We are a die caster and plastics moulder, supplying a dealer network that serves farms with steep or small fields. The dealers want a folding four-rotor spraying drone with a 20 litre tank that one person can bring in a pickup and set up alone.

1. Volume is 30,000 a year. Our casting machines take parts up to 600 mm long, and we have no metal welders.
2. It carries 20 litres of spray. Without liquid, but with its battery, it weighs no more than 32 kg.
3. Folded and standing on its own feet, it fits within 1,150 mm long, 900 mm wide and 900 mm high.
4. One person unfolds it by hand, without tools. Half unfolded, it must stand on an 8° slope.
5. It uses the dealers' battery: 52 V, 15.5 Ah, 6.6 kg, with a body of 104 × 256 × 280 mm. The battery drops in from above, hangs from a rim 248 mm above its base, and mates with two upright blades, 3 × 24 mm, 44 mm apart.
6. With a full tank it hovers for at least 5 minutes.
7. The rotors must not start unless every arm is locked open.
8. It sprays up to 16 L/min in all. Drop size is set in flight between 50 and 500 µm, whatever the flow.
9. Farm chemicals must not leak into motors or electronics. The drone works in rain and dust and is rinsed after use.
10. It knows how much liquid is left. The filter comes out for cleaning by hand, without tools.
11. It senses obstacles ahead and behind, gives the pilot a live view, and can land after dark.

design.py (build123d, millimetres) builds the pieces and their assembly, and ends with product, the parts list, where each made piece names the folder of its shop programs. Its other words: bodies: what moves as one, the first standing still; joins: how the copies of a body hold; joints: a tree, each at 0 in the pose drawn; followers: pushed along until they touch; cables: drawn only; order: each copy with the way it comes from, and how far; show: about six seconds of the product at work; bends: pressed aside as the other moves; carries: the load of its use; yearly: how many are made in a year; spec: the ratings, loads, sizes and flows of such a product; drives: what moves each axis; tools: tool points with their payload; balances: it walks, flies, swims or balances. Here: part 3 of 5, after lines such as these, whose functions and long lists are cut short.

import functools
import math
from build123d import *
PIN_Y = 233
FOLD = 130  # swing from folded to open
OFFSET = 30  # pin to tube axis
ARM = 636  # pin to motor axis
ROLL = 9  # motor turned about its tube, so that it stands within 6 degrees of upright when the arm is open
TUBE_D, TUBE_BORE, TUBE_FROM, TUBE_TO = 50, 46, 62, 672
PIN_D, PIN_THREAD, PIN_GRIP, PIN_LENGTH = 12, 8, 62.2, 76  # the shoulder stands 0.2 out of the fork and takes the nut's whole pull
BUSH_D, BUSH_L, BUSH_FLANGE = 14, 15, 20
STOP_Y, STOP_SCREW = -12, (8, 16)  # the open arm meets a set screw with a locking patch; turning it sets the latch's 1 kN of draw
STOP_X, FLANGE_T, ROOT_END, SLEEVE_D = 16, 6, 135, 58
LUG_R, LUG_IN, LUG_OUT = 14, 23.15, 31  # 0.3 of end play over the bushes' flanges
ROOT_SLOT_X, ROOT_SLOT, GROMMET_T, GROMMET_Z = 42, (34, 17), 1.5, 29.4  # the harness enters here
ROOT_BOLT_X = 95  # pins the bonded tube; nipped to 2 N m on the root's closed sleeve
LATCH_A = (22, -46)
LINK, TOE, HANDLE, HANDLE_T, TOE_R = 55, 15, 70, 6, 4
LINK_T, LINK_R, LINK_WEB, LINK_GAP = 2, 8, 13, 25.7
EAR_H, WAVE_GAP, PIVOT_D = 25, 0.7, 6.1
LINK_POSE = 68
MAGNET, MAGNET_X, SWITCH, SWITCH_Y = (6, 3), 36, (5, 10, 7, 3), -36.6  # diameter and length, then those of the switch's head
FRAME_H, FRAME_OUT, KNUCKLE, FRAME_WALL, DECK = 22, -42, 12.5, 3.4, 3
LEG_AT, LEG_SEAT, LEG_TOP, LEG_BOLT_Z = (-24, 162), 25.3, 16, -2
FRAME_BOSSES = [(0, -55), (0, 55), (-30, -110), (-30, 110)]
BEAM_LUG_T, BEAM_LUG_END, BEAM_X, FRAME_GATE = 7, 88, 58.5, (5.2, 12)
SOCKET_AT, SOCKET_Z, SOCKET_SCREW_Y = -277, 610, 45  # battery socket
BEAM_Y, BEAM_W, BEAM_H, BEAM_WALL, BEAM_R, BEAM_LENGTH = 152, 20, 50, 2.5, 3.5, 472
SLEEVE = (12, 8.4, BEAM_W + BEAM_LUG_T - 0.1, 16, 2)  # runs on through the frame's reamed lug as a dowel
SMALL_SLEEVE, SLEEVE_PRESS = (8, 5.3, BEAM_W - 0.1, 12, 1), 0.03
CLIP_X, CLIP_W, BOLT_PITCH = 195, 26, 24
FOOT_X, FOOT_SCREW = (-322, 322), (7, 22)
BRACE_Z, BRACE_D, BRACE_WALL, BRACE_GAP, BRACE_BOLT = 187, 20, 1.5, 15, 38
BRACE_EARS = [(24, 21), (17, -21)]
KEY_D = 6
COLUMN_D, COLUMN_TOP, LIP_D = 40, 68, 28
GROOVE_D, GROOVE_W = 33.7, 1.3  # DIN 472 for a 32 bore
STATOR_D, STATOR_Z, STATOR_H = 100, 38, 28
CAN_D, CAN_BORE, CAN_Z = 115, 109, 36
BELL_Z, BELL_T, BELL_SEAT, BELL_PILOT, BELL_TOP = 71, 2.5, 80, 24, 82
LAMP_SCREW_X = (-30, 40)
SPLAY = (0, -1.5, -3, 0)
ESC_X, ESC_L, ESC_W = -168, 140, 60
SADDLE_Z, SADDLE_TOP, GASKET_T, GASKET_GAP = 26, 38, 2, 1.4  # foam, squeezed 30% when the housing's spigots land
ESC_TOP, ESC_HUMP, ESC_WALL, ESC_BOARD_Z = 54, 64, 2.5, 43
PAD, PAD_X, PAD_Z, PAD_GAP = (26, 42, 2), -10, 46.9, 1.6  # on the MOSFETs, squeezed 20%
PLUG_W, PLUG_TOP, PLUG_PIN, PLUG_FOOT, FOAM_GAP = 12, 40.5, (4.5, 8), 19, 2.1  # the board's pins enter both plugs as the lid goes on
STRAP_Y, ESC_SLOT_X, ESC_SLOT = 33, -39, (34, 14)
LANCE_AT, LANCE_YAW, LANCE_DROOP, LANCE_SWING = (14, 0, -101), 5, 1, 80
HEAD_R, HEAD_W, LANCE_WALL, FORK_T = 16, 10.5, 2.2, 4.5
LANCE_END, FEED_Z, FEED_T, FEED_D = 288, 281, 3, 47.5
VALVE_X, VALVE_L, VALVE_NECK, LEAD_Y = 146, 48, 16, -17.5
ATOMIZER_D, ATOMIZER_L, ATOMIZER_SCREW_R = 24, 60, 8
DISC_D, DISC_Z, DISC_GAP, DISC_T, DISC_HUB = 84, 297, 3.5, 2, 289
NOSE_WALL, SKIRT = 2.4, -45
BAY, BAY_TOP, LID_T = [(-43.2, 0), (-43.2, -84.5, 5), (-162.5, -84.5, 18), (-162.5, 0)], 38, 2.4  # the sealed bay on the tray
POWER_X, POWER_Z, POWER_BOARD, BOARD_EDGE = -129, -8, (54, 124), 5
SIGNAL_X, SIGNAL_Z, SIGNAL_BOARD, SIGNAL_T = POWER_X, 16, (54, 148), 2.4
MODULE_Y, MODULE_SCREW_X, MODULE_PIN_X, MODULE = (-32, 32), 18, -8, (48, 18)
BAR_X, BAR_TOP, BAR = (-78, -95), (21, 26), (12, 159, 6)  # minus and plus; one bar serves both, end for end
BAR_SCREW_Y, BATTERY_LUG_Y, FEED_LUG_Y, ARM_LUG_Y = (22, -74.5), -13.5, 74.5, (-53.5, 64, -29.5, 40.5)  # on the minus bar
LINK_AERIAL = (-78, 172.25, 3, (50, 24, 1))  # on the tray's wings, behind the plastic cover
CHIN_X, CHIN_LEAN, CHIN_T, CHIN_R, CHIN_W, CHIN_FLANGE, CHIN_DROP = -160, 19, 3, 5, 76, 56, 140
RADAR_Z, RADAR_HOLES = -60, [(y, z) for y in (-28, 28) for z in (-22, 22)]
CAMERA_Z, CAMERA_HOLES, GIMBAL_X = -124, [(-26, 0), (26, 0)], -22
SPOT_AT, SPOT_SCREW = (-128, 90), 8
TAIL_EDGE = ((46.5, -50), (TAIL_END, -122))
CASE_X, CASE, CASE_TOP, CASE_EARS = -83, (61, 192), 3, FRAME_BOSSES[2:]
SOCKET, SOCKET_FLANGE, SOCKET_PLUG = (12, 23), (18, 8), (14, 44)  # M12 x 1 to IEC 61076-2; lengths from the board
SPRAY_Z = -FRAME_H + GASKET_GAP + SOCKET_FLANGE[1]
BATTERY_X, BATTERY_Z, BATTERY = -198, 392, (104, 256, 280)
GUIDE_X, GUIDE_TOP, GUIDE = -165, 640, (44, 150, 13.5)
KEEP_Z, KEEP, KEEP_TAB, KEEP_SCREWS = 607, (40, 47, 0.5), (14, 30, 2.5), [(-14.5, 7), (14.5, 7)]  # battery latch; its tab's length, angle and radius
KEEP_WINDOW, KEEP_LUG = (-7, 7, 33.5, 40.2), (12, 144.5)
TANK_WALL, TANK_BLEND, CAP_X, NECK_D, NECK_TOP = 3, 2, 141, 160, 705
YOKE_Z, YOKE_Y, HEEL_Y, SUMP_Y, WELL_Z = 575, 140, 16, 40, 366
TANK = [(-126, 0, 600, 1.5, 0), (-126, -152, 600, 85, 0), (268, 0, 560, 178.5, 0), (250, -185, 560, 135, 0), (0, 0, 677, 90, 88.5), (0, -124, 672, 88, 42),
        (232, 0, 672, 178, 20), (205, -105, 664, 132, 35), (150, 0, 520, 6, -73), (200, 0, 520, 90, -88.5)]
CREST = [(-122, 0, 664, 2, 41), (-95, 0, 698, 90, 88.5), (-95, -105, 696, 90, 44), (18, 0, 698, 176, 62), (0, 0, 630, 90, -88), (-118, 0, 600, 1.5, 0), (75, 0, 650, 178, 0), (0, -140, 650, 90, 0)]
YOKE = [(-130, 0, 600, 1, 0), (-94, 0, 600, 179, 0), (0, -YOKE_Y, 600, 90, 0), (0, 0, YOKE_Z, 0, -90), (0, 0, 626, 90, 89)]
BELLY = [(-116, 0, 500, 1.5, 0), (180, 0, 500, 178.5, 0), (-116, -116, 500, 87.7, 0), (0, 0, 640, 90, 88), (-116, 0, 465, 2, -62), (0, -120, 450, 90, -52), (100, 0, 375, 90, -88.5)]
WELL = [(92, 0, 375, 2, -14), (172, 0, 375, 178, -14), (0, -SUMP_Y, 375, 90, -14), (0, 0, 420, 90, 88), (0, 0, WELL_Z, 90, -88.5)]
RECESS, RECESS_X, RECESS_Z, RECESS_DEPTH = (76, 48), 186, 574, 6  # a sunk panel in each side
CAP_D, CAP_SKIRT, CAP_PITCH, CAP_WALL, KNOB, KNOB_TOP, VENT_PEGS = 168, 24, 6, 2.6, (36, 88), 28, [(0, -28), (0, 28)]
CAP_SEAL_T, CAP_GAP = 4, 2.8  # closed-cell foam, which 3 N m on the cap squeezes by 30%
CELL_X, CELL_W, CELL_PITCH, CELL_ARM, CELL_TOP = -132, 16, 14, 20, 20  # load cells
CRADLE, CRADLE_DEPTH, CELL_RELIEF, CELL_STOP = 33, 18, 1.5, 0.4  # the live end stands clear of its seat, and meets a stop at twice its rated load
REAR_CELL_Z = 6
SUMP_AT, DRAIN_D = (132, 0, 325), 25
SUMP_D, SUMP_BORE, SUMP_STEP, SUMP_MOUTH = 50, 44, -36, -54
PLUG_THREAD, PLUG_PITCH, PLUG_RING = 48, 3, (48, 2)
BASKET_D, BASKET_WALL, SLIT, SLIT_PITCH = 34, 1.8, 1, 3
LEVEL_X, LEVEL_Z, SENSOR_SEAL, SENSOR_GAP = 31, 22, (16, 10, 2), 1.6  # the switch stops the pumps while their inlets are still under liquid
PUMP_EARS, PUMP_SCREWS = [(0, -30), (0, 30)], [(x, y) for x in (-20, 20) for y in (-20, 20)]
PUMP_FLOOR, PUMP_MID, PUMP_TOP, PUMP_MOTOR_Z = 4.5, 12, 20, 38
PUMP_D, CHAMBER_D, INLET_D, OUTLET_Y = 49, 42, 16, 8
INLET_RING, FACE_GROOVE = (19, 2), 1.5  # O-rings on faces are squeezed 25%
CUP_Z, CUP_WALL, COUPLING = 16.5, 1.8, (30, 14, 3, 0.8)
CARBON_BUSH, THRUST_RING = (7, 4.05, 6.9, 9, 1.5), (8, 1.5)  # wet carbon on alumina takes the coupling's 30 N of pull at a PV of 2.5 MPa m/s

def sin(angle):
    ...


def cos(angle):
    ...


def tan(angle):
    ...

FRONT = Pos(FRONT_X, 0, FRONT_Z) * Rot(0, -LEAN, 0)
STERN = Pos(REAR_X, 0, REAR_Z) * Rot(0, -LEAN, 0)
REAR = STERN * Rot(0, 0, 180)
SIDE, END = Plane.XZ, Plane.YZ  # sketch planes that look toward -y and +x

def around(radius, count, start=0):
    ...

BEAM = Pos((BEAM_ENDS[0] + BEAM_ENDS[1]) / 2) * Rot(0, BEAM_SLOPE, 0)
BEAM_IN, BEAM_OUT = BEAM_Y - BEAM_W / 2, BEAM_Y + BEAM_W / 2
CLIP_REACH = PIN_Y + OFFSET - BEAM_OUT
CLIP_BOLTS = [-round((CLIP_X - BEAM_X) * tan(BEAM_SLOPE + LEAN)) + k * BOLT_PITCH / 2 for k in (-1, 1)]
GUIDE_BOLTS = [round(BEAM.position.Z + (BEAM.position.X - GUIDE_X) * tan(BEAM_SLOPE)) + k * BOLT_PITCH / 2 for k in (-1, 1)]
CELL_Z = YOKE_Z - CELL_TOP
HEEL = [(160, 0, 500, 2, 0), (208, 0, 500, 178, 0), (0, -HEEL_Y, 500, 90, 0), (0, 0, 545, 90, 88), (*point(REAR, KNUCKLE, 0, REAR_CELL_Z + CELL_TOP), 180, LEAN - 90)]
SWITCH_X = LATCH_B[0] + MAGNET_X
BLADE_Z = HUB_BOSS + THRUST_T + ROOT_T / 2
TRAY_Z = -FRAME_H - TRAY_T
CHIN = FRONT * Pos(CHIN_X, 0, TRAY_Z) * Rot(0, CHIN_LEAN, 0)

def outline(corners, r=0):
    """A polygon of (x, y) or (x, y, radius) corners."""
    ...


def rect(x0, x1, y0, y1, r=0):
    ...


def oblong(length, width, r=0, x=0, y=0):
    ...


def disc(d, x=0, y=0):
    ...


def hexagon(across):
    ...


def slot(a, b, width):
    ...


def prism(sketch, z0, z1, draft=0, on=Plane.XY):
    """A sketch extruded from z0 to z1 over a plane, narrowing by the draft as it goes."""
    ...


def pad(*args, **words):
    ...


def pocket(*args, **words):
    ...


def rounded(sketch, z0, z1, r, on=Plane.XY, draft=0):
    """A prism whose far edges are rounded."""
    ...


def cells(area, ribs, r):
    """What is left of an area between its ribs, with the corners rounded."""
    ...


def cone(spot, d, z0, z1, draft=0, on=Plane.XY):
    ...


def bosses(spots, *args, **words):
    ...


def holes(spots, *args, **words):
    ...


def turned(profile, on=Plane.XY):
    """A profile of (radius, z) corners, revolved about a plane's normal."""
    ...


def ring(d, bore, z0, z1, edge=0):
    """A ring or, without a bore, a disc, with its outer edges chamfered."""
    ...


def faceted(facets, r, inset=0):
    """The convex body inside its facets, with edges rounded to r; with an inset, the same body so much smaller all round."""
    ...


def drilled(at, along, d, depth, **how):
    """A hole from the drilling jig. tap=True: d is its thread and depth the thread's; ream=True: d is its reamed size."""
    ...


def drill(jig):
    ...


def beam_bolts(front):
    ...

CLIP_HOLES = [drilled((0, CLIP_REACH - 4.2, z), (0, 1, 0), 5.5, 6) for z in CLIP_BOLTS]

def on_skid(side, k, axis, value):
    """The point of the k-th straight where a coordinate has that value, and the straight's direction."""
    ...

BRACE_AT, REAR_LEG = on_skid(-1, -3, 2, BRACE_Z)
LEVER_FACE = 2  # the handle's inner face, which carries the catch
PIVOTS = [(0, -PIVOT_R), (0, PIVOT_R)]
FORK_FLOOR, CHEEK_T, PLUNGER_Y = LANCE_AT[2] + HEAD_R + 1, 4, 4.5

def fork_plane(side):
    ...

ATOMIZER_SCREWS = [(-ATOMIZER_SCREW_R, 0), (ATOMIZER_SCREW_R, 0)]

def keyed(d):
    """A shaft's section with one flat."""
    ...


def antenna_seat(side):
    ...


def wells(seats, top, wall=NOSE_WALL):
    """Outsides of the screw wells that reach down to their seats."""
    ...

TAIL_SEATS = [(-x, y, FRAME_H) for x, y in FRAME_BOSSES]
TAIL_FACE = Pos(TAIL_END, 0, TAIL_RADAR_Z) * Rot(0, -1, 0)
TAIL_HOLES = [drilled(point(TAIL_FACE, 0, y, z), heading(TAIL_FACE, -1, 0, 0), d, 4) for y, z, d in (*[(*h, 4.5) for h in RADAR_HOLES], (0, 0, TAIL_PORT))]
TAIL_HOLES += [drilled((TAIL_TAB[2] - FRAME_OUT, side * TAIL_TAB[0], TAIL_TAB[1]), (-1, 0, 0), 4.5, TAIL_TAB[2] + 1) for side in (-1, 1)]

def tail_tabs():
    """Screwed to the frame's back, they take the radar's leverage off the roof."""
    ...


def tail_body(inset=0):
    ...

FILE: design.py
def tail_notch():
    """All that lies below the cover's edge."""
    (x0, z0), (x1, z1) = TAIL_EDGE
    top = FRAME_H + 0.5
    return prism(outline([(-50, top), (-FRAME_OUT - top * tan(1), top), (-FRAME_OUT, 0), (x0, 0), (x0 + 1, z0, 10), (x1 - 30, z1, 10), (x1 + 50, z1), (x1 + 50, -180), (-50, -180)]), -200, 200, on=SIDE)


def make_tail_cover(moulded=False):
    with BuildPart() as cover:
        add(tail_body())
        add(tail_body(NOSE_WALL) - wells(TAIL_SEATS, 40), mode=Mode.SUBTRACT)
        add(wells(TAIL_SEATS, 40, 0), mode=Mode.SUBTRACT)
        holes(TAIL_SEATS, 4.5, FRAME_H - 1, FRAME_H + NOSE_WALL + 1)
        add(tail_tabs())
        add(tail_notch(), mode=Mode.SUBTRACT)
        if not moulded:
            drill(TAIL_HOLES)
    return cover.part


# ---------------------------------------------------------------- tank and pumps

def creases(solid):
    """The edges at which two faces meet at an angle."""
    normals = {}
    for face in solid.faces():
        for edge in face.edges():
            normals.setdefault(edge, []).append(face.normal_at(edge @ 0.5))
    return [edge for edge, pair in normals.items() if len(pair) == 2 and pair[0].get_angle(pair[1]) > 2]


def tank_body(inset=0, neck_top=NECK_TOP):
    with BuildPart() as body:
        for facets, r in ((TANK, 12), (CREST, 10), (YOKE, 7), (BELLY, 14), (WELL, 7), (HEEL, 7)):
            add(faceted(facets, r, inset))
        bosses([(CAP_X, 0)], NECK_D - 2 * inset, 640, neck_top)
        fillet([edge for edge in creases(body.part) if edge.center().Z < neck_top - 1], TANK_BLEND + inset)
        x, y, _, turn, _ = TANK[1]
        for side in (-1, 1):
            wall = Plane((RECESS_X, side * ((RECESS_X - x) / tan(turn) - y), RECESS_Z), x_dir=(sin(turn), side * cos(turn), 0), z_dir=(-cos(turn), side * sin(turn), 0))
            grown = 2 * inset / cos(35)
            add(rounded(oblong(RECESS[0] + grown, RECESS[1] + grown, 12 + grown / 2), 0.5, -RECESS_DEPTH - inset, 3 + inset, wall, 35), mode=Mode.SUBTRACT)
    return body.part


SUMP = Pos(*SUMP_AT)
PUMPS = [SUMP * Location(Plane((0, side * SUMP_Y, 0), x_dir=(1, 0, 0), z_dir=(0, side, 0))) for side in (-1, 1)]
TANK_HOLES = [drilled((*SUMP_AT[:2], WELL_Z), (0, 0, 1), DRAIN_D, 3 * TANK_WALL)]


def make_tank():
    with BuildPart() as tank:
        add(tank_body())
        add(tank_body(TANK_WALL), mode=Mode.SUBTRACT)
        drill(TANK_HOLES)
    return tank.part

def make_tank_cap():
    """z = 0 is the neck's rim; the skirt has a 160 x 6 buttress thread, and the grip holds the vent."""
    top = CAP_GAP + CAP_WALL
    with BuildPart() as cap:
        bosses([(0, 0)], CAP_D, -CAP_SKIRT, top, 1)
        fillet(cap.edges().sort_by(Axis.Z)[-1], 3)
        for k in range(12):
            for a in (-4, 0, 4):
                bosses(around(CAP_D / 2 - 0.6, 1, 30 * k + a), 3.6, -CAP_SKIRT, 0, 1)
        pad(oblong(*KNOB, 10), top, KNOB_TOP, 3)
        holes([(0, 0)], NECK_D, -CAP_SKIRT, CAP_GAP)
        pocket(oblong(KNOB[0] - 5, KNOB[1] - 5, 7.5), CAP_GAP, KNOB_TOP - CAP_WALL, 3)
        holes(VENT_PEGS, 2.7, KNOB_TOP, KNOB_TOP - 1.2, 3)
        holes([(0, 0), *around(5, 4)], 2.5, KNOB_TOP - CAP_WALL, KNOB_TOP)
    return cap.part


def make_vent_cover():
    with BuildPart() as cover:
        pad(oblong(KNOB[0] - 4, KNOB[1] - 6, 9), 0, 8.5, 15)
        pocket(oblong(KNOB[0] - 8, KNOB[1] - 10, 7), 0, 6.5, 15)
        pocket(oblong(50, 12), 0, 2, 5)  # air gets in here
        bosses(VENT_PEGS, 2.8, 6.5, -1, 1.5)  # locate it for welding
    return cover.part


CAP_SEAL = (NECK_D + 0.4, NECK_D - 14)


def make_cap_seal():
    with BuildPart() as seal:
        add(ring(*CAP_SEAL, 0, CAP_SEAL_T))
    return seal.part


SUMP_TOP = WELL_Z - SUMP_AT[2]
SUMP_HOLES = [drilled((LEVEL_X, 0, LEVEL_Z), (-1, 0, 0), 10, 14, tap=True)]


def sump_core():
    """The bowl's room: a seat for the strainer's O-ring, its thread, and a mouth for its basket."""
    thread, seat, bore, ring_z = PLUG_THREAD / 2, PLUG_RING[0] / 2 + 1.4 * PLUG_RING[1], SUMP_BORE / 2, SUMP_MOUTH + FACE_GROOVE
    return turned([(0, SUMP_MOUTH), (seat, SUMP_MOUTH), (seat, ring_z), (thread, ring_z), (thread, SUMP_STEP - 2), (bore + 0.4, SUMP_STEP), (bore - 0.4, SUMP_TOP - 3),
                   (BASKET_D / 2 + 1, SUMP_TOP - 3), (BASKET_D / 2 + 0.2, SUMP_TOP - 2), (BASKET_D / 2 + 0.2, SUMP_TOP + 2), (0, SUMP_TOP + 2)])


def make_sump(moulded=False):
    """Welded under the tank's drain; it carries both pumps on moulded pads, whose screws end in blind bosses."""
    r, collar = SUMP_D / 2, PLUG_THREAD / 2 + 4
    with BuildPart() as sump:
        add(turned([(0, SUMP_MOUTH), (collar + 0.6, SUMP_MOUTH), (collar + 0.6, SUMP_MOUTH + 2.5), (collar - 0.6, SUMP_MOUTH + 4), (collar - 0.6, SUMP_STEP - 2), (r, SUMP_STEP + 1),
                    (r, SUMP_TOP - 5), (r + 3, SUMP_TOP - 2), (r + 3, SUMP_TOP + 2), (0, SUMP_TOP + 2)]))
        bosses([(0, LEVEL_Z)], 17, 0, LEVEL_X, on=END)
        for side in (-1, 1):
            bosses([(0, 0)], 27, 0, side * SUMP_Y, 1, SIDE)
            bosses(PUMP_EARS, 11, 0, side * SUMP_Y, 1, SIDE)
            pad(rect(-1.5, 1.5, PUMP_EARS[0][1], PUMP_EARS[1][1]), 0, side * (SUMP_Y - 2), 0.7, SIDE)
            holes([(0, 0)], INLET_D + 0.5, side * SUMP_Y, side * 18, 0.6, SIDE)
            holes(PUMP_EARS, 3.4, side * SUMP_Y, side * (SUMP_Y - 15), 0.6, SIDE)
        add([sump_core(), SUMP.inverse() * faceted(WELL, 7)], mode=Mode.SUBTRACT)
        if moulded:
            holes([(0, LEVEL_Z)], 8, LEVEL_X, 18, 0.6, END)
        else:
            drill(SUMP_HOLES)
    return sump.part


STRAINER_FLOOR, STRAINER_GRIP = SUMP_STEP - 3, SUMP_MOUTH - 14


def strainer_cores():
    """The basket's room, and the two hollows beside the grip."""
    return [cone((0, 0), BASKET_D - 2 * BASKET_WALL, SUMP_TOP, STRAINER_FLOOR, 0.55),
            *[prism(half, SUMP_MOUTH - 3, STRAINER_FLOOR - 2.5, 1) for half in cells(disc(PLUG_THREAD - 5), [oblong(60, 2.8)], 2)]]


def make_strainer():
    """A slit basket on a screw plug: turned out by hand from below, it brings the dirt with it and drains the tank."""
    r, plug, flange = BASKET_D / 2, PLUG_THREAD / 2, PLUG_THREAD / 2 + 4.6
    with BuildPart() as basket:
        add(turned([(0, SUMP_MOUTH - 3), (flange, SUMP_MOUTH - 3), (flange, SUMP_MOUTH - 0.1), (plug, SUMP_MOUTH + 0.15), (plug, STRAINER_FLOOR - 0.4), (r - 0.7, STRAINER_FLOOR),
                    (r, SUMP_TOP - 1.2), (r - 0.6, SUMP_TOP - 0.5), (0, SUMP_TOP - 0.5)]))
        pad(oblong(PLUG_THREAD, 2.8, 1), SUMP_MOUTH - 3, STRAINER_GRIP, 1)
        add(strainer_cores(), mode=Mode.SUBTRACT)
        slits = [oblong(9, SLIT, 0, side * 5.5, z) for side in (-1, 1) for z in range(STRAINER_FLOOR + 12, SUMP_TOP - 6, SLIT_PITCH)]
        add([prism(slit, -BASKET_D, BASKET_D, on=SIDE) for slit in slits], mode=Mode.SUBTRACT)
    return basket.part


OUTLET_END, OUTLET_BORE = 48, 6.5
SPIDER_Z, SPINDLE_Z, SPINDLE_L, WHEEL_Z = 1.8, 3.9, 20, 8  # the spindle lies captive between the housing's spider and the cup
THRUST_Z = (WHEEL_Z - 0.3 - THRUST_RING[1], CUP_Z - THRUST_RING[1])


def make_pump_housing():
    barb = END.shift_origin((0, OUTLET_Y, PUMP_MID))
    with BuildPart() as housing:
        for z in (0, PUMP_TOP):
            bosses([(0, 0)], PUMP_D, PUMP_MID, z, 1)
            bosses(PUMP_SCREWS, 9, PUMP_MID, z, 1)
        bosses(PUMP_EARS, 11.8, PUMP_MID, 0, 1)
        bosses([(0, 0)], INLET_D, 0, -6, 1)
        add(ring(INLET_RING[0] + 2 * INLET_RING[1] + 1.2, INLET_RING[0] - 0.2, 0, FACE_GROOVE), mode=Mode.SUBTRACT)
        add(turned([(0, 18), (4.5, 18), (4.5, OUTLET_END - 7), (5.3, OUTLET_END - 6), (4.2, OUTLET_END), (0, OUTLET_END)], barb))  # for 8 mm hose
        holes([(0, 0)], CHAMBER_D + 0.3, PUMP_TOP, PUMP_FLOOR, 0.6)
        holes([(0, 0)], CHAMBER_D + 3.2, PUMP_TOP, PUMP_TOP - 2.8)  # O-ring 42 x 2
        for z in (PUMP_FLOOR, -6):
            holes([(0, 0)], INLET_D - 4, z, SPIDER_Z, 0.6)
        for k in range(3):
            pad(rect(0, INLET_D / 2, -0.9, 0.9).rotate(Axis.Z, 120 * k), SPIDER_Z, PUMP_FLOOR, 1)
        bosses([(0, 0)], 7.2, SPIDER_Z, THRUST_Z[0], 1)
        holes([(0, 0)], 4.1, THRUST_Z[0], SPINDLE_Z - 0.2)
        holes([(0, 0)], OUTLET_BORE + 0.6, OUTLET_END, 12, 0.5, barb)
        holes(PUMP_SCREWS, 2.95, PUMP_TOP, PUMP_MID, 0.7)
        holes(PUMP_SCREWS, 3, 0, PUMP_MID, 0.7)
        holes(PUMP_EARS, 4.8, 0, PUMP_MID, 0.7)
    return housing.part


def make_pump_cup():
    """The closed wall between the two magnets, with the spindle's boss and the motor's seat."""
    floor = CUP_Z + CUP_WALL
    with BuildPart() as cup:
        bosses([(0, 0)], CHAMBER_D, PUMP_TOP, CUP_Z, 0.5)
        bosses([(0, 0)], PUMP_D, PUMP_TOP, PUMP_TOP + 2.5, 1)
        bosses([(0, 0)], CHAMBER_D, PUMP_TOP, PUMP_MOTOR_Z, 1)
        bosses(PUMP_SCREWS, 9, PUMP_TOP, PUMP_MOTOR_Z, 1)
        holes([(0, 0)], CHAMBER_D - 4.4, PUMP_MOTOR_Z, floor, 0.6)
        bosses([(0, 0)], 8.5, floor, SPINDLE_Z + SPINDLE_L + 2, 1)
        pocket(keyed(4.1), CUP_Z, SPINDLE_Z + SPINDLE_L + 0.2)
        holes(PUMP_SCREWS, 4.2, PUMP_MOTOR_Z, PUMP_TOP, 0.7)
    return cup.part


IMPELLER_BACK = CUP_Z - 0.9 - COUPLING[2]


def magnet(z):
    """A ring of the coupling; the plastic is moulded over its chamfer."""
    return ring(*COUPLING[:2], z, z + COUPLING[2], COUPLING[3])


def make_impeller():
    """Turns clockwise about z, toward the outlet, with its vanes swept back."""
    face = IMPELLER_BACK - 2
    with BuildPart() as wheel:
        bosses([(0, 0)], CHAMBER_D - 3, face, IMPELLER_BACK)
        bosses([(0, 0)], COUPLING[0] + 4, IMPELLER_BACK, IMPELLER_BACK + COUPLING[2], 1)
        add(magnet(IMPELLER_BACK), mode=Mode.SUBTRACT)
        holes([(0, 0)], COUPLING[1] + 0.2, IMPELLER_BACK, IMPELLER_BACK + COUPLING[2])
        bosses([(0, 0)], CARBON_BUSH[0] + 3.6, face, WHEEL_Z + 0.3, 1)
        bosses([(0, 0)], CARBON_BUSH[0] + 3.6, IMPELLER_BACK, WHEEL_Z + CARBON_BUSH[2] - CARBON_BUSH[4], 1)  # bears on the bush's flange
        for k in range(6):
            pad(slot((7.3, 0), (16, 8), 1.8).rotate(Axis.Z, 60 * k), face, PUMP_FLOOR + 0.7, 1)
        holes([(0, 0)], CARBON_BUSH[0] - 0.08, WHEEL_Z, CUP_Z)
    return wheel.part


DRIVE_MAGNET_Z = CUP_Z + CUP_WALL + 0.7
HUB_WEB_Z, PUMP_SHAFT_Z, PUMP_SHAFT_D = 28.3, 30.3, 6  # a screw in the shaft's end holds the hub against the magnets' pull


def make_magnet_hub():
    back = DRIVE_MAGNET_Z + COUPLING[2]
    with BuildPart() as hub:
        bosses([(0, 0)], COUPLING[0] + 4, DRIVE_MAGNET_Z, back + 2, 1)
        bosses([(0, 0)], 15, back, PUMP_SHAFT_Z, 2)
        bosses([(0, 0)], 11, PUMP_SHAFT_Z, PUMP_MOTOR_Z - 1, 1)
        add(magnet(DRIVE_MAGNET_Z), mode=Mode.SUBTRACT)
        holes([(0, 0)], COUPLING[1] + 0.2, DRIVE_MAGNET_Z, back)
        holes([(0, 0)], 10.6, back, HUB_WEB_Z, 2)
        holes([(0, 0)], 3.3, HUB_WEB_Z, PUMP_SHAFT_Z)
        pocket(keyed(PUMP_SHAFT_D + 0.1), PUMP_SHAFT_Z, PUMP_MOTOR_Z)
    return hub.part


# ---------------------------------------------------------------- standard parts

HEADS = {"ISO4762": {3: (5.5, 3, 2.5), 4: (7, 4, 3), 5: (8.5, 5, 4), 6: (10, 6, 5)}, "ISO7380": {3: (5.7, 1.65, 2), 4: (7.6, 2.2, 2.5), 5: (9.5, 2.75, 3), 6: (10.5, 3.3, 4), 8: (14, 4.4, 5)},
         "TAPPING": {2.9: (5.5, 2.41, 2), 3.5: (6.6, 2.9, 2.5), 4.2: (8, 3.49, 3)}}  # diameter, height, socket
NUTS = {3: (5.5, 2.4, 4, 5.2), 4: (7, 3.2, 5, 6.6), 5: (8, 4.7, 6.2, 7.5), 8: (13, 6.8, 9.2, 12.2), 10: (16, 8.4, 11.4, 15),
        12: (18, 10.8, 14.4, 16.9)}  # lock nuts: across flats, hexagon's height, whole height, collar
LATCH_PIVOT, BLADE_PIVOT = (6, 30, 5, 9.5, 3.86, 2.4, 10, 4.5, 3), (8, 25, 6, 11, 4.58, 2.6, 13, 5.5, 4)  # ISO 7379


def make_screw(standard, d, length):
    head, k, socket = HEADS[standard][d]
    r, h = d / 2, head / 2
    crown = {"ISO4762": [(h, 0.9 * k), (h - 0.1 * k, k)], "ISO7380": [(h, 0.15 * k), (0.9 * h, 0.4 * k), (0.4 * h, k)], "TAPPING": [(h, 0.58 * k), (0.68 * h, k)]}[standard]
    tip = [(0.1 * d, -length), (r, 0.8 * d - length)] if standard == "TAPPING" else [(0.76 * r, -length), (r, 0.12 * d - length)]
    with BuildPart() as screw:
        add(turned([(0, -length), *tip, (r, 0), (h, 0), *crown, (0, k)]))
        pocket(hexagon(socket), k, 0.45 * k)
    return screw.part


def make_nut(d):
    across, body, height, collar = NUTS[d]
    edge = 0.1 * body
    with BuildPart() as nut:
        pad(hexagon(across), 0, body)
        add(turned([(0, 0), (across / 2, 0), (0.6 * across, edge), (0.6 * across, body - edge), (across / 2, body), (0, body)]), mode=Mode.INTERSECT)
        add(turned([(0, body), (collar / 2, body), (0.43 * collar, height), (0, height)]))
        holes([(0, 0)], d, 0, height)
    return nut.part


def make_shoulder_screw(d, length, thread, below, neck, neck_length, head, k, socket):
    with BuildPart() as screw:
        add(turned([(0, -below), (thread / 2 - 0.6, -below), (thread / 2, 0.6 - below), (thread / 2, -neck_length), (neck / 2, -neck_length), (neck / 2, 0), (d / 2, 0), (d / 2, length),
                    (head / 2, length), (head / 2, length + k - 0.5), (head / 2 - 0.5, length + k), (0, length + k)]))
        pocket(hexagon(socket), length + k, length + 0.4 * k)
    return screw.part


def make_ring(d, bore, height, edge=0):
    """Washers, bearing rings, dowels and magnets."""
    with BuildPart() as part:
        add(ring(d, bore, 0, height, edge))
    return part.part


def make_hinge_bush():
    with BuildPart() as bush:
        add(turned([(PIN_D / 2, 1 - BUSH_L), (BUSH_D / 2 - 0.46, 1 - BUSH_L), (BUSH_D / 2, 1.8 - BUSH_L), (BUSH_D / 2, 0), (BUSH_FLANGE / 2, 0), (BUSH_FLANGE / 2, 1), (PIN_D / 2 + 0.3, 1), (PIN_D / 2, 0.7)]))
    return bush.part


def make_o_ring(bore, cord):
    with BuildPart() as seal:
        Torus((bore + cord) / 2, cord / 2)
    return seal.part


def make_stop_screw():
    d, length = STOP_SCREW
    with BuildPart() as screw:
        add(turned([(0, 0), (d / 2, 0), (d / 2, 0.6 - length), (d / 2 - 0.6, -length), (0, -length)]))
        pocket(hexagon(d / 2), 0, -0.39 * length)
    return screw.part


def make_disc_springs(t, count, height):
    """DIN 2093 discs, 16 x 8.2, stacked alternately and drawn as fitted."""
    outer, inner, step = 8, 4.1, height / count
    with BuildPart() as stack:
        for n in range(count):
            low, high = (outer, inner) if n % 2 == 0 else (inner, outer)
            toe = 0.2 if low < high else -0.2
            add(turned([(r, n * step + z) for r, z in ((low, 0), (low + toe, 0), (high, step - t), (high, step), (high - toe, step), (low, t))]))
    return stack.part


CIRCLIP_T = 1.2


def make_circlip():
    outer, width, lug, eye, gap = GROOVE_D / 2, 3.2, 5.4, 2.5, 6.6
    reach, across = outer - lug + eye, gap / 2 + eye
    turn = math.asin(across / reach)
    with BuildPart() as clip:
        with BuildSketch():
            Circle(outer + width)
            with Locations((0, -0.2 * width)):
                Circle(outer - 0.8 * width, mode=Mode.SUBTRACT)
            with Locations(Rot(0, 0, math.degrees(turn)) * Pos(-gap / 4, -outer), Rot(0, 0, -math.degrees(turn)) * Pos(gap / 4, -outer)):
                Rectangle(2 * eye + gap / 2, 2 * lug)
            Circle(outer, mode=Mode.INTERSECT)
            Rectangle(gap, 2 * outer, align=(Align.CENTER, Align.MAX), mode=Mode.SUBTRACT)
            with Locations(*[(side * across, -reach * math.cos(turn)) for side in (-1, 1)]):
                Circle(eye / 2, mode=Mode.SUBTRACT)
        extrude(amount=CIRCLIP_T)
    return clip.part


PLUNGER_L, PLUNGER_BALL, PLUNGER_STROKE, PLUNGER_IN = 16, 4.5, 1.5, 0.45


def make_plunger_body():
    r = PLUNGER_BALL / 2
    with BuildPart() as body:
        add(ring(8, 0, -PLUNGER_L, 0, 0.64))
        holes([(0, 0)], 2 * r - 0.05, 0, -0.27)
        holes([(0, 0)], 2 * r + 0.1, -0.27, -0.6 * PLUNGER_L)
        pocket(oblong(10, 1.2), -PLUNGER_L, 1.5 - PLUNGER_L)
    return body.part


def make_plunger_ball():
    with BuildPart() as ball:
        with Locations((0, 0, PLUNGER_STROKE - PLUNGER_BALL / 2)):
            Sphere(PLUNGER_BALL / 2)
    return ball.part


# ---------------------------------------------------------------- bought units

def arm_tube(side):
    """Rolled carbon tube as its maker cuts and drills it; side is -1 on the left."""
    rolled = Plane(Rot(side * ROLL, 0, 0))
    with BuildPart() as tube:
        add(turned([(TUBE_BORE / 2, TUBE_FROM), (TUBE_D / 2 - 0.5, TUBE_FROM), (TUBE_D / 2, TUBE_FROM + 0.5), (TUBE_D / 2, TUBE_TO - 0.5), (TUBE_D / 2 - 0.5, TUBE_TO), (TUBE_BORE / 2, TUBE_TO)], END))
        holes([(ROOT_BOLT_X, 0)], 5.5, -TUBE_D, TUBE_D)
        holes([(SWITCH_X, 0)], 4, -TUBE_D, TUBE_D, on=SIDE)  # the fold switch's lead
        holes([(ARM, 0)], KEY_D, -TUBE_D, TUBE_D, on=rolled)
        pocket(oblong(*ESC_SLOT, 6.5, ARM + ESC_X + ESC_SLOT_X), 0, TUBE_D, on=rolled)
    return tube.part


def make_left_tube():
    return arm_tube(-1)


def make_right_tube():
    return arm_tube(1)


def make_stator():
    """24 wound teeth"""
    top = STATOR_Z + STATOR_H
    with BuildPart() as stator:
        add(ring(62, COLUMN_D + 0.04, STATOR_Z, top))
        tooth = prism(outline([(30, -2.2), (48, -2.2), (48, -5), (STATOR_D / 2 - 0.3, -5), (STATOR_D / 2, 0), (STATOR_D / 2 - 0.3, 5), (48, 5), (48, 2.2), (30, 2.2)]), STATOR_Z, top)
        coil = prism(oblong(8.2, STATOR_H + 8, 3.5, 0, STATOR_Z + STATOR_H / 2), 33, 47, on=END)
        with PolarLocations(0, 24):
            add(tooth + coil)
    return stator.part


def make_magnet_ring():
    with BuildPart() as can:
        add(ring(CAN_D, CAN_BORE, CAN_Z, BELL_Z, 0.5))
        with PolarLocations(0, 28):
            pad(rect(STATOR_D / 2 + 0.7, CAN_BORE / 2 + 0.5, -4.6, 4.6), STATOR_Z, STATOR_Z + STATOR_H)
    return can.part


PLUG_X, PLUG_Y, PLUG_Z, PLUG, OVERHANG = -270, 22, 656, (3, 24), (-286, 108)


def make_battery():
    """In the aircraft's coordinates. Its rim rests on the guides; its nose lies over the socket, so it fits one way only."""
    (length, width, height), (lug, reach) = BATTERY, KEEP_LUG
    front, top = BATTERY_X - length / 2, BATTERY_Z + height
    with BuildPart() as pack:
        add(rounded(oblong(length, width, 12, BATTERY_X), GUIDE_TOP, BATTERY_Z, 8))
        pad(oblong(length, 2 * BEAM_IN - 2, 10, BATTERY_X), GUIDE_TOP, GUIDE_TOP + 8)
        add(rounded(oblong(length, width + 8, 12, BATTERY_X), GUIDE_TOP + 8, top, 6))
        add(rounded(rect(OVERHANG[0], front + 20, -OVERHANG[1], OVERHANG[1], 10), GUIDE_TOP, top - 4, 8))
        pad(oblong(13, width + 11, 1, GUIDE_X), BATTERY_Z + 60, GUIDE_TOP)
        pad(outline([(BEAM_IN - 1, GUIDE_TOP + 1), (reach, GUIDE_TOP + 5.5), (reach, GUIDE_TOP + 7), (BEAM_IN - 1, GUIDE_TOP + 7)]), GUIDE_X - lug / 2, GUIDE_X + lug / 2, on=END)  # for the latch
        for k in range(6):  # cooling ribs
            for side in (-1, 1):
                pocket(oblong(4, 4, 0, front + 16 + 9 * k, side * width / 2), BATTERY_Z + 22, GUIDE_TOP - 16)
        pocket(oblong(56, 190, 8, BATTERY_X - 16), top, top - 16, 5)
        pad(outline([(-116, top - 2), (-108, top + 18, 6), (108, top + 18, 6), (116, top - 2), (96, top - 2), (92, top + 7, 3), (-92, top + 7, 3), (-96, top - 2)]), -236, -210, on=END)  # handle
        for side in (-1, 1):  # its end blocks
            add(rounded(oblong(46, 28, 5, -225, side * 116), top - 8, top + 19, 3, draft=8))
        add(rounded(oblong(20, 76, 5, OVERHANG[0] + 20), top - 6, top, 2))  # switch and charge lamps
        for y in (-PLUG_Y, PLUG_Y):
            pocket(oblong(PLUG[0], PLUG[1] + 2, 0, PLUG_X, y), GUIDE_TOP, PLUG_Z + 2)  # sprung contacts
    return pack.part


def make_battery_socket():
    with BuildPart() as socket:
        pad(oblong(22, 2 * SOCKET_SCREW_Y + 14, 4, PLUG_X - 2), SOCKET_Z, SOCKET_Z + 4)
        pad(oblong(24, 76, 3, PLUG_X - 1), SOCKET_Z - 4, GUIDE_TOP - 1)
        for y in (-PLUG_Y, PLUG_Y):
            pocket(oblong(*PLUG, 0, PLUG_X, y), GUIDE_TOP, SOCKET_Z)
        holes([(SOCKET_AT, -SOCKET_SCREW_Y), (SOCKET_AT, SOCKET_SCREW_Y)], 4.5, SOCKET_Z, SOCKET_Z + 4)
    return socket.part


def make_socket_blade():
    thick, wide = PLUG
    with BuildPart() as contact:
        pad(outline([(-wide / 2, SOCKET_Z), (wide / 2, SOCKET_Z), (wide / 2, PLUG_Z, 4), (-wide / 2, PLUG_Z, 4)]), -thick / 2, thick / 2, on=END)
    return contact.part


def make_antenna():
    with BuildPart() as antenna:
        add(turned([(0, -16), (5, -16), (5, 0), (18, 0), (18, 4), (16.5, 29, 4), (0, 29)]))
    return antenna.part


def make_radar():
    """Its back lies on x = 0."""
    with BuildPart() as radar:
        pad(oblong(88, 70, 8), 0, 14, on=END)
        add(rounded(oblong(84, 66, 7), 14, 36, 5, END))
        bosses([(0, 0)], 10, 0, -6, on=END)  # the lead's gland
        holes(RADAR_HOLES, 4, 0, 10, on=END)
    return radar.part


GIMBAL_W, GIMBAL_R = 26, 14.5


def make_camera_housing():
    """Its back lies on x = 0; two lenses look ahead and two down, and the pilot camera tilts between them."""
    with BuildPart() as housing:
        add(rounded(outline([(-59, -8, 6), (-44, -17, 6), (44, -17, 6), (59, -8, 6), (59, 17, 8), (-59, 17, 8)]), 0, 42, 4, END))
        pocket(outline([(6, -20), (6, 16, 4), (50, 16), (50, -20)]), -GIMBAL_W / 2 - 0.5, GIMBAL_W / 2 + 0.5, on=SIDE)
        holes([(-40, 2), (40, 2)], 20, 42, 39, 30, END)
        holes([(24, -30), (24, 30)], 16, -17, -14, 30)
        holes([(-GIMBAL_X, 0)], 6.1, -GIMBAL_W / 2 - 4, GIMBAL_W / 2 + 4, on=SIDE)
        bosses([(0, 0)], 10, 0, -6, on=END)  # the lead's gland
        holes(CAMERA_HOLES, 4, 0, 10, on=END)
    return housing.part


def make_pilot_camera():
    with BuildPart() as camera:
        add(SIDE.location * ring(2 * GIMBAL_R, 0, -GIMBAL_W / 2, GIMBAL_W / 2, 1.5))
        bosses([(0, 0)], 6, -GIMBAL_W / 2 - 3.95, GIMBAL_W / 2 + 3.95, on=SIDE)
        bosses([(0, 0)], 15, 0, GIMBAL_R + 5, on=END)
        holes([(0, 0)], 11, GIMBAL_R + 5, GIMBAL_R + 3, 30, END)
    return camera.part


def make_spotlight():
    """Hangs under z = 0 on its stalk and shines toward -x."""
    with BuildPart() as lamp:
        pad(oblong(28, 14, 4), 0, -8)
        pad(oblong(12, 8, 2), -8, -48)
        add(rounded(oblong(74, 18, 5, 0, -55), 8, -12, 2, END))
        pocket(oblong(66, 10, 3, 0, -55), -12, -10.5, on=END)
        holes([(-SPOT_SCREW, 0), (SPOT_SCREW, 0)], 3, 0, -7)
    return lamp.part


def make_arm_lamp():
    with BuildPart() as lamp:
        add(rounded(oblong(86, 46, 8, sum(LAMP_SCREW_X) / 2), 0, -9, 3))
        holes([(x, 0) for x in LAMP_SCREW_X], 3, 0, -7.5)
    return lamp.part


def make_module():
    width, height = MODULE
    with BuildPart() as module:
        add(rounded(oblong(width, width, 5), 0, height - 4, 1.5))
        for k in range(-4, 5):
            pad(oblong(width - 10, 2, 0, 0, 4.5 * k), height - 4, height)
        holes([(-MODULE_SCREW_X, 0), (MODULE_SCREW_X, 0)], 3, 0, 8)
        pocket(oblong(3, 32, 0, MODULE_PIN_X), 0, 9)  # socket for the board's pins
    return module.part


def make_link_antenna():
    length, height, thick = LINK_AERIAL[3]
    with BuildPart() as antenna:
        pad(oblong(length, height, 2), 0, thick)
    return antenna.part


def make_socket():
    """Soldered to the board at z = 0; its flange squeezes the case's seal."""
    (d, length), (flange, height) = SOCKET, SOCKET_FLANGE
    with BuildPart() as socket:
        add([ring(d, 0, 0, length, 0.5), ring(flange, 0, height - 2, height)])
        holes([(0, 0)], 9, length, length - 8)
    return socket.part


def make_plug():
    (d, length), (start, end) = SOCKET, SOCKET_PLUG
    with BuildPart() as plug:
        add(turned([(0, length - 7.5), (4.4, length - 7.5), (4.4, length), (d / 2, length), (d / 2, start), (7.5, start), (7.5, length + 3), (6.5, length + 3), (6.5, end - 8), (4.5, end), (0, end)]))
    return plug.part


def cable_lug(screw, width, thick, barrel, bore, reach):
    """Its barrel points along x."""
    with BuildPart() as lug:
        pad(rect(-width / 2, width / 2 + 4, -width / 2, width / 2, 2), 0, thick)
        bosses([(0, barrel / 2)], barrel, width / 2 + 2, reach, on=END)
        holes([(0, barrel / 2)], bore, reach, reach - 8, on=END)
        holes([(0, 0)], screw + 0.3, 0, thick)
    return lug.part


METER_X, METER_PORT, METER_Z = -18, 30, -20


def make_flow_meter():
    """Hangs under z = 0. Each of its two channels enters from below and leaves to the side."""
    with BuildPart() as meter:
        pad(rect(-30, 9, -62, 62, 5), 0, -3)
        add(rounded(rect(-32, 10, -44, 44, 5), -3, -34, 4))
        for side in (-1, 1):
            bosses([(METER_X, side * METER_PORT)], 15, -34, -48)  # union nuts
            bosses([(METER_X, METER_Z)], 15, side * 44, side * 58, on=SIDE)
        bosses([(0, METER_Z)], 9, -32, -38, on=END)  # the lead's gland
        holes(FRAME_BOSSES[:2], 4.5, 0, -3)
    return meter.part


def make_load_cell():
    """A bending beam along x; its free end carries a cradle, in which the lift-out tank sits by its weight."""
    a, b, top, live = CELL_ARM - CRADLE / 2, CELL_ARM + CRADLE / 2, CELL_TOP + CRADLE_DEPTH, CELL_W / 2 - CELL_RELIEF
    with BuildPart() as cell:
        pad(outline([(-8, -14), (b + 3, -14), (b + 3, top), (b + 2, top), (b, top - 4), (b, CELL_TOP), (a, CELL_TOP), (a, top - 4), (a - 2, top), (a - 3, top), (a - 3, 15.5), (b - 8, 15.5),
                     (b - 8, 14), (-8, 14)]), -live, live, on=SIDE)
        pad(rect(-8, 8, -14, 14), -CELL_W / 2, CELL_W / 2, on=SIDE)
        pocket(rect(9, b - 8, -9, 9), -CELL_W, CELL_W, on=SIDE)
        pocket(rect(9, b - 3, -4 - CELL_STOP, 4 + CELL_STOP), -CELL_W, CELL_W, on=SIDE)
        pad(rect(8, b - 4, -4, 4), -live, live, on=SIDE)  # overload stop
        holes([(0, -CELL_PITCH / 2), (0, CELL_PITCH / 2)], 5.5, -CELL_W, CELL_W, on=SIDE)
    return cell.part


def make_fold_switch():
    d, length, head, height = SWITCH
    with BuildPart() as switch:
        add(turned([(0, -length), (d / 2 - 0.3, -length), (d / 2, 0.5 - length), (d / 2, 0), (head / 2, 0), (head / 2, height), (0, height)]))
    return switch.part


def make_thermal_pad():
    with BuildPart() as sheet:
        pad(oblong(*PAD[:2]), 0, PAD[2])
    return sheet.part


def power_pins(pads):
    """A header, soldered under the controller board."""
    d, length = PLUG_PIN
    with BuildPart() as header:
        pad(oblong(PLUG_W - 2, 2 * pads[-1][1] + 10, 2, pads[0][0]), PLUG_TOP + 0.3, ESC_BOARD_Z)
        bosses(pads, d, PLUG_TOP + 0.3, PLUG_TOP - length)
    return header.part


def power_plug(pads, gap=0):
    """Stands on two feet, in the saddle's cradles; over a gap, its body squeezes the harness seal."""
    (d, length), x, floor = PLUG_PIN, pads[0][0], SADDLE_Z + 2.5
    with BuildPart() as plug:
        pad(oblong(PLUG_W, 2 * PLUG_FOOT, 1.5, x), floor, floor + 5)
        pad(oblong(PLUG_W, 2 * pads[-1][1] + 11, 2, x), floor, PLUG_TOP)
        if gap:
            pocket(oblong(PLUG_W, ESC_SLOT[1] + 15, 0, x), floor, floor + gap)
        holes(pads, d, PLUG_TOP, PLUG_TOP - length - 0.5)
        holes(pads, d + 1.6, PLUG_TOP, PLUG_TOP - 0.8, 45)
    return plug.part


def make_valve():
    end = VALVE_L / 2
    with BuildPart() as valve:
        add(ring(30, 0, -end + 0.3, end - 0.3, 2))
        bosses([(0, 0)], VALVE_NECK - 0.1, -end - 5, end + 5)
        bosses([(0, 0)], 14, -end - 12, end + 12)  # union nuts
    return valve.part


DISC_NUT_Z = DISC_Z + DISC_T


def make_atomizer_motor():
    with BuildPart() as motor:
        add(ring(ATOMIZER_D, 0, FEED_Z - ATOMIZER_L, FEED_Z, 1))
        holes([(0, 0)], 8.05, FEED_Z, FEED_Z - 24)
        holes([(0, 0)], 16.4, FEED_Z - 10, FEED_Z - ATOMIZER_L + 12)
        holes(ATOMIZER_SCREWS, 3, FEED_Z, FEED_Z - 7)
    return motor.part


def make_atomizer_shaft():
    with BuildPart() as shaft:
        bosses([(0, 0)], 16, FEED_Z - ATOMIZER_L + 12.05, FEED_Z - 10.05)
        bosses([(0, 0)], 8, FEED_Z - 11, DISC_HUB)
        pad(keyed(5), DISC_HUB, DISC_NUT_Z - 0.3)
        bosses([(0, 0)], 4, DISC_NUT_Z - 0.3, DISC_NUT_Z + 6)
    return shaft.part


PUMP_FLANGE, PUMP_END = PUMP_MOTOR_Z + 3, 80


def make_pump_motor():
    with BuildPart() as motor:
        pad(oblong(49, 49, 4.5), PUMP_MOTOR_Z, PUMP_FLANGE)
        add(rounded(disc(42), PUMP_FLANGE, PUMP_END, 3))
        holes([(0, 0)], PUMP_SHAFT_D + 0.05, PUMP_MOTOR_Z, PUMP_END - 10)
        holes([(0, 0)], 24.4, PUMP_FLANGE + 5, PUMP_END - 6)
        holes(PUMP_SCREWS, 3.8, PUMP_MOTOR_Z, PUMP_FLANGE)
    return motor.part


def make_pump_shaft():
    with BuildPart() as shaft:
        bosses([(0, 0)], 24, PUMP_FLANGE + 5.05, PUMP_END - 6.05)
        bosses([(0, 0)], PUMP_SHAFT_D, PUMP_MOTOR_Z - 0.8, PUMP_FLANGE + 6)
        pad(keyed(PUMP_SHAFT_D), PUMP_SHAFT_Z, PUMP_MOTOR_Z - 0.8)
        holes([(0, 0)], 3, PUMP_SHAFT_Z, PUMP_SHAFT_Z + 8)
    return shaft.part


def make_spindle():
    """A flat at each end keys a thrust ring, and the longer one the cup."""
    with BuildPart() as spindle:
        pad(keyed(4), 0, SPINDLE_L)
        bosses([(0, 0)], 4, THRUST_Z[0] + THRUST_RING[1] - SPINDLE_Z, THRUST_Z[1] - SPINDLE_Z)
    return spindle.part


def make_thrust_ring():
    with BuildPart() as washer:
        bosses([(0, 0)], THRUST_RING[0], 0, THRUST_RING[1])
        pocket(keyed(4.05), 0, THRUST_RING[1])
    return washer.part


def make_carbon_bush():
    d, bore, length, flange, height = CARBON_BUSH
    with BuildPart() as bush:
        add([ring(d, bore, 0, length, 0.3), ring(flange, bore, length - height, length)])
    return bush.part


def make_level_sensor():
    """Its flange lies on z = 0; a prism on the stud's end looks into the sump."""
    with BuildPart() as sensor:
        add(turned([(0, -13.5), (3, -10.5), (5, -10.5), (5, 0), (8, 0), (8, 2), (3, 2), (3, 12), (0, 12)]))
        pad(hexagon(13), 2, 8)
    return sensor.part


def make_vent_valve():
    """A rubber umbrella under the cap's vent holes, with its stem through z = 0 to the wall's thickness."""
    with BuildPart() as valve:
        add(turned([(0, -1.6), (8, -0.5), (8, 0), (1.2, 0), (1.2, CAP_WALL), (1.8, CAP_WALL), (0.8, CAP_WALL + 2), (0, CAP_WALL + 2)]))
    return valve.part


# ---------------------------------------------------------------- where everything sits

SIDES, OVER, HERE = (-1, 1), Rot(180, 0, 0), Location()
ARMS = ["front left", "front right", "rear left", "rear right"]
CORNERS = [(FRONT, -1), (FRONT, 1), (REAR, 1), (REAR, -1)]  # each arm's frame, and its side on that frame
FLIPS = [OVER if side > 0 else HERE for _, side in CORNERS]  # one root serves both sides
HINGES = [frame * Pos(0, side * PIN_Y) for frame, side in CORNERS]
TUBES = [frame * Pos(0, side * (PIN_Y + OFFSET)) for frame, side in CORNERS]
ROOTS = [tube * flip for tube, flip in zip(TUBES, FLIPS)]

OPENED = [root * Pos(0, OFFSET) * Rot(0, 0, -FOLD) * Pos(0, -OFFSET) for root in ROOTS]
LINKS = [opened * Pos(*LATCH_A) * Rot(0, 0, LINK_POSE) for opened in OPENED]
LEVERS = [link * Pos(LINK, 0) for link in LINKS]
CATCHES = [lever * Pos(0, LEVER_FACE) * Rot(-90, 0, 0) for lever in LEVERS]
LATCH_PINS = [place * flip for pair, flip in zip(zip(LINKS, LEVERS), FLIPS) for place in pair]
LATCH_SHOULDER = EAR_H / 2 + WAVE_GAP + LINK_T - LATCH_PIVOT[1]
MOTORS = [tube * Rot(side * ROLL, 0, 0) * Pos(ARM, 0) for tube, side in zip(TUBES, SIDES * 2)]
CONTROLLERS = [motor * Pos(ESC_X, 0) for motor in MOTORS]
BLADES = [[motor * Pos(x, y, BLADE_Z) * Rot(0, 0, 180 + splay) for x, y in PIVOTS] for motor, splay in zip(MOTORS, SPLAY)]
CLIPS = [tube * Pos(CLIP_X, 0) * turn for tube, turn in zip(TUBES, (HERE, Rot(0, 0, 180), OVER, Rot(0, 180, 0)))]
GUIDES = [Location(Plane((GUIDE_X, side * BEAM_IN, GUIDE_TOP), x_dir=(side, 0, 0), z_dir=(0, -side, 0))) for side in SIDES]
CELLS = [*[Pos(CELL_X, side * (BEAM_IN - CELL_W / 2), CELL_Z) for side in SIDES], REAR * Pos(KNUCKLE + CELL_W / 2, -CELL_ARM, REAR_CELL_Z) * Rot(0, 0, 90)]
FEET = [Location(Plane(spot, x_dir=along, z_dir=(0, 0, 1))) for side in SIDES for spot, along in (on_skid(side, 3, 0, FOOT_X[0]), on_skid(side, 7, 0, FOOT_X[1]))]
TEES = [Location(Plane(spot, x_dir=(0, -side, 0), z_dir=Vector(0, -side, 0).cross(leg))) for side in SIDES for spot, leg in [on_skid(side, -3, 2, BRACE_Z)]]
FORKS = [motor * fork_plane(side).location for motor, side in zip(MOTORS[2:], SIDES)]
LANCES = [fork * Pos(0, 0, LANCE_AT[2]) * Rot(0, 0, 180) * Rot(0, LANCE_DROOP, 0) for fork in FORKS]
HALVES = [lance * Rot(90, 0, 0) for lance in LANCES]
INBOARD = [HALVES[0] * OVER, HALVES[1]]  # the pivots' heads face the legs
ATOMIZERS = [lance * Rot(0, 90, 0) for lance in LANCES]
PLUNGERS = [fork * Pos(0, PLUNGER_Y, LANCE_AT[2] + HEAD_R + 0.5) * OVER for fork in FORKS]
BRACKET, CAP, METER = FRONT * Pos(CHIN_X, 0, TRAY_Z), Pos(CAP_X, 0, NECK_TOP), REAR * Pos(0, 0, -FRAME_H)
RADARS = [CHIN * Pos(0, 0, RADAR_Z) * Rot(0, 0, 180), STERN * TAIL_FACE]
CAMERA = CHIN * Pos(0, 0, CAMERA_Z) * Rot(0, 0, 180)
ANTENNAS = [FRONT * antenna_seat(side) for side in SIDES]
POWER, SIGNAL, SPRAY_CASE = FRONT * Pos(POWER_X, 0, POWER_Z), FRONT * Pos(SIGNAL_X, 0, SIGNAL_Z), REAR * Pos(CASE_X, 0)
BAY_LID, CASE_LID, SPRAY = FRONT * Pos(0, 0, BAY_TOP + GASKET_GAP), SPRAY_CASE * Pos(0, 0, CASE_TOP + GASKET_GAP), SPRAY_CASE * Pos(0, 0, SPRAY_Z)
ARM_LUGS, BATTERY_LUGS, FEED_LUGS = ([FRONT * Pos(x, way * y, top) for x, top, way in zip(BAR_X, BAR_TOP, (1, -1)) for y in spots] for spots in (ARM_LUG_Y, [BATTERY_LUG_Y], [FEED_LUG_Y]))
TO_X, TO_Y, FROM_X, FROM_Y = Rot(0, 90, 0), Rot(-90, 0, 0), Rot(0, -90, 0), Rot(90, 0, 0)  # turn z toward +x, +y, -x and -y
SLEEVE_R = SLEEVE_D / 2 - (ROOT_BOLT_X - STOP_X - 4) * tan(0.55)
CHEEK_Y, WASHER_T, FOOT_EAR = 14.9, 1.6, 4


def spread(places, spots=((0, 0),), z=0, turn=HERE):
    """A pattern of spots, raised by z and turned, on each of the places."""
    return [place * Pos(*spot) * Pos(0, 0, z) * turn for place in places for spot in spots]


def outward(places, spots, y):
    """Spots (x, z) on both sides of each place, at a distance y, with z pointing outward."""
    return [place * Pos(x, side * y, z) * (TO_Y if side > 0 else FROM_Y) for place in places for side in SIDES for x, z in spots]


def on_lugs(y):
    return [place for frame in (FRONT, REAR) for place in outward([frame], beam_bolts(frame is FRONT), y)]


KEEPER = Location(Plane((GUIDE_X, BEAM_IN, KEEP_Z), x_dir=(-1, 0, 0), z_dir=(0, 1, 0)))
GUIDE_BOLTED, CELL_BOLTED = [(GUIDE_X, z) for z in GUIDE_BOLTS], [(CELL_X, CELL_Z + side * CELL_PITCH / 2) for side in SIDES]
CLIP_SEATS = spread(CLIPS, [(0, CLIP_REACH + BEAM_W, z) for z in CLIP_BOLTS], turn=TO_Y)
GUIDE_SEATS, CELL_SEATS = outward([HERE], GUIDE_BOLTED, BEAM_OUT), outward([HERE], CELL_BOLTED, BEAM_OUT)
AT = {
    # centre frame and landing gear
    "Front frame": [FRONT], "Rear frame": [REAR], "Left skid": [HERE], "Right skid": [HERE],
    "Hinge bush": [hinge * turn * Pos(0, 0, FRAME_H) for hinge in HINGES for turn in (HERE, OVER)],
    "Stop screw": spread(OPENED, [(STOP_X, STOP_Y)], turn=TO_X),
    "Side beam": [Pos(0, side * BEAM_Y) * BEAM for side in SIDES],
    "Beam sleeve": on_lugs(BEAM_OUT), "Small sleeve": CLIP_SEATS + GUIDE_SEATS + CELL_SEATS,
    "Beam bolt": spread(on_lugs(BEAM_IN - BEAM_LUG_T), turn=OVER), "Beam nut": on_lugs(BEAM_OUT + SLEEVE[4]),
    "Arm clip": CLIPS,
    "Clip bolt": spread(CLIPS, [hole["at"] for hole in CLIP_HOLES], turn=FROM_Y),
    "Clip nut": spread(CLIP_SEATS, z=SMALL_SLEEVE[4]),
    "Battery guide": GUIDES,
    "Guide bolt": spread(outward([HERE], GUIDE_BOLTED, BEAM_IN - 3), turn=OVER),
    "Guide nut": spread(GUIDE_SEATS, z=SMALL_SLEEVE[4]),
    "Battery latch": [KEEPER], "Keeper screw": spread([KEEPER], KEEP_SCREWS, -3, OVER), "Keeper nut": spread([KEEPER], KEEP_SCREWS, KEEP[2]),
    "Load cell": CELLS,
    "Cell bolt": spread(outward([HERE], CELL_BOLTED, BEAM_IN - CELL_W), turn=OVER),
    "Cell nut": spread(CELL_SEATS, z=SMALL_SLEEVE[4]),
    "Cell screw": spread(CELLS[2:], [(0, -CELL_W / 2, side * CELL_PITCH / 2) for side in SIDES], turn=FROM_Y),
    "Leg bolt": [frame * Pos(FRAME_OUT, side * LEG_AT[1], LEG_BOLT_Z) * FROM_X for frame, side in CORNERS],
    "Foot": FEET,
    "Foot screw": spread(FEET, [(side * FOOT_SCREW[0], -FOOT_EAR, FOOT_SCREW[1]) for side in SIDES], turn=FROM_Y),
    "Foot nut": spread(FEET, [(side * FOOT_SCREW[0], FOOT_EAR, FOOT_SCREW[1]) for side in SIDES], turn=TO_Y),
    "Brace": [TEES[0] * Pos(-BRACE_AT.Y, 0) * Rot(0, 0, -90)], "Brace clamp": TEES, "Brace cap": TEES,
    "Tee screw": spread(TEES, BRACE_EARS, 4), "Tee nut": spread(TEES, BRACE_EARS, -4, OVER),
    "Brace bolt": spread(TEES, [(BRACE_BOLT, 0)], 14), "Brace nut": spread(TEES, [(BRACE_BOLT, 0)], -14, OVER),
    # arms and latches
    "Left tube": TUBES[0::2], "Right tube": TUBES[1::2], "Arm root": ROOTS,
    "Root bolt": spread(TUBES, [(ROOT_BOLT_X, 0)], SLEEVE_R), "Root nut": spread(TUBES, [(ROOT_BOLT_X, 0)], -SLEEVE_R, OVER),
    "Root grommet": spread(TUBES[:2], [(ROOT_SLOT_X, 0)]) + spread(TUBES[2:], [(ROOT_SLOT_X, 0)], turn=OVER),
    "Fold switch": spread(ROOTS, [(SWITCH_X, SWITCH_Y)], turn=FROM_Y), "Fold magnet": spread(CATCHES, [(MAGNET_X, 0)], -MAGNET[1]),
    "Arm collar": spread(ROOTS[:2], [(CLIP_X, 0)], turn=TO_Y) + spread(TUBES[2:], [(CLIP_X, 0)], turn=OVER),
    "Hinge pin": spread(HINGES, z=LUG_OUT), "Hinge washer": spread(HINGES, z=LUG_OUT - PIN_GRIP, turn=OVER), "Hinge nut": spread(HINGES, z=LUG_OUT - PIN_GRIP - WASHER_T, turn=OVER),
    "Latch link": [link * flip * Pos(0, 0, WAVE_GAP / 2) * flip for link, flip in zip(LINKS, FLIPS)],
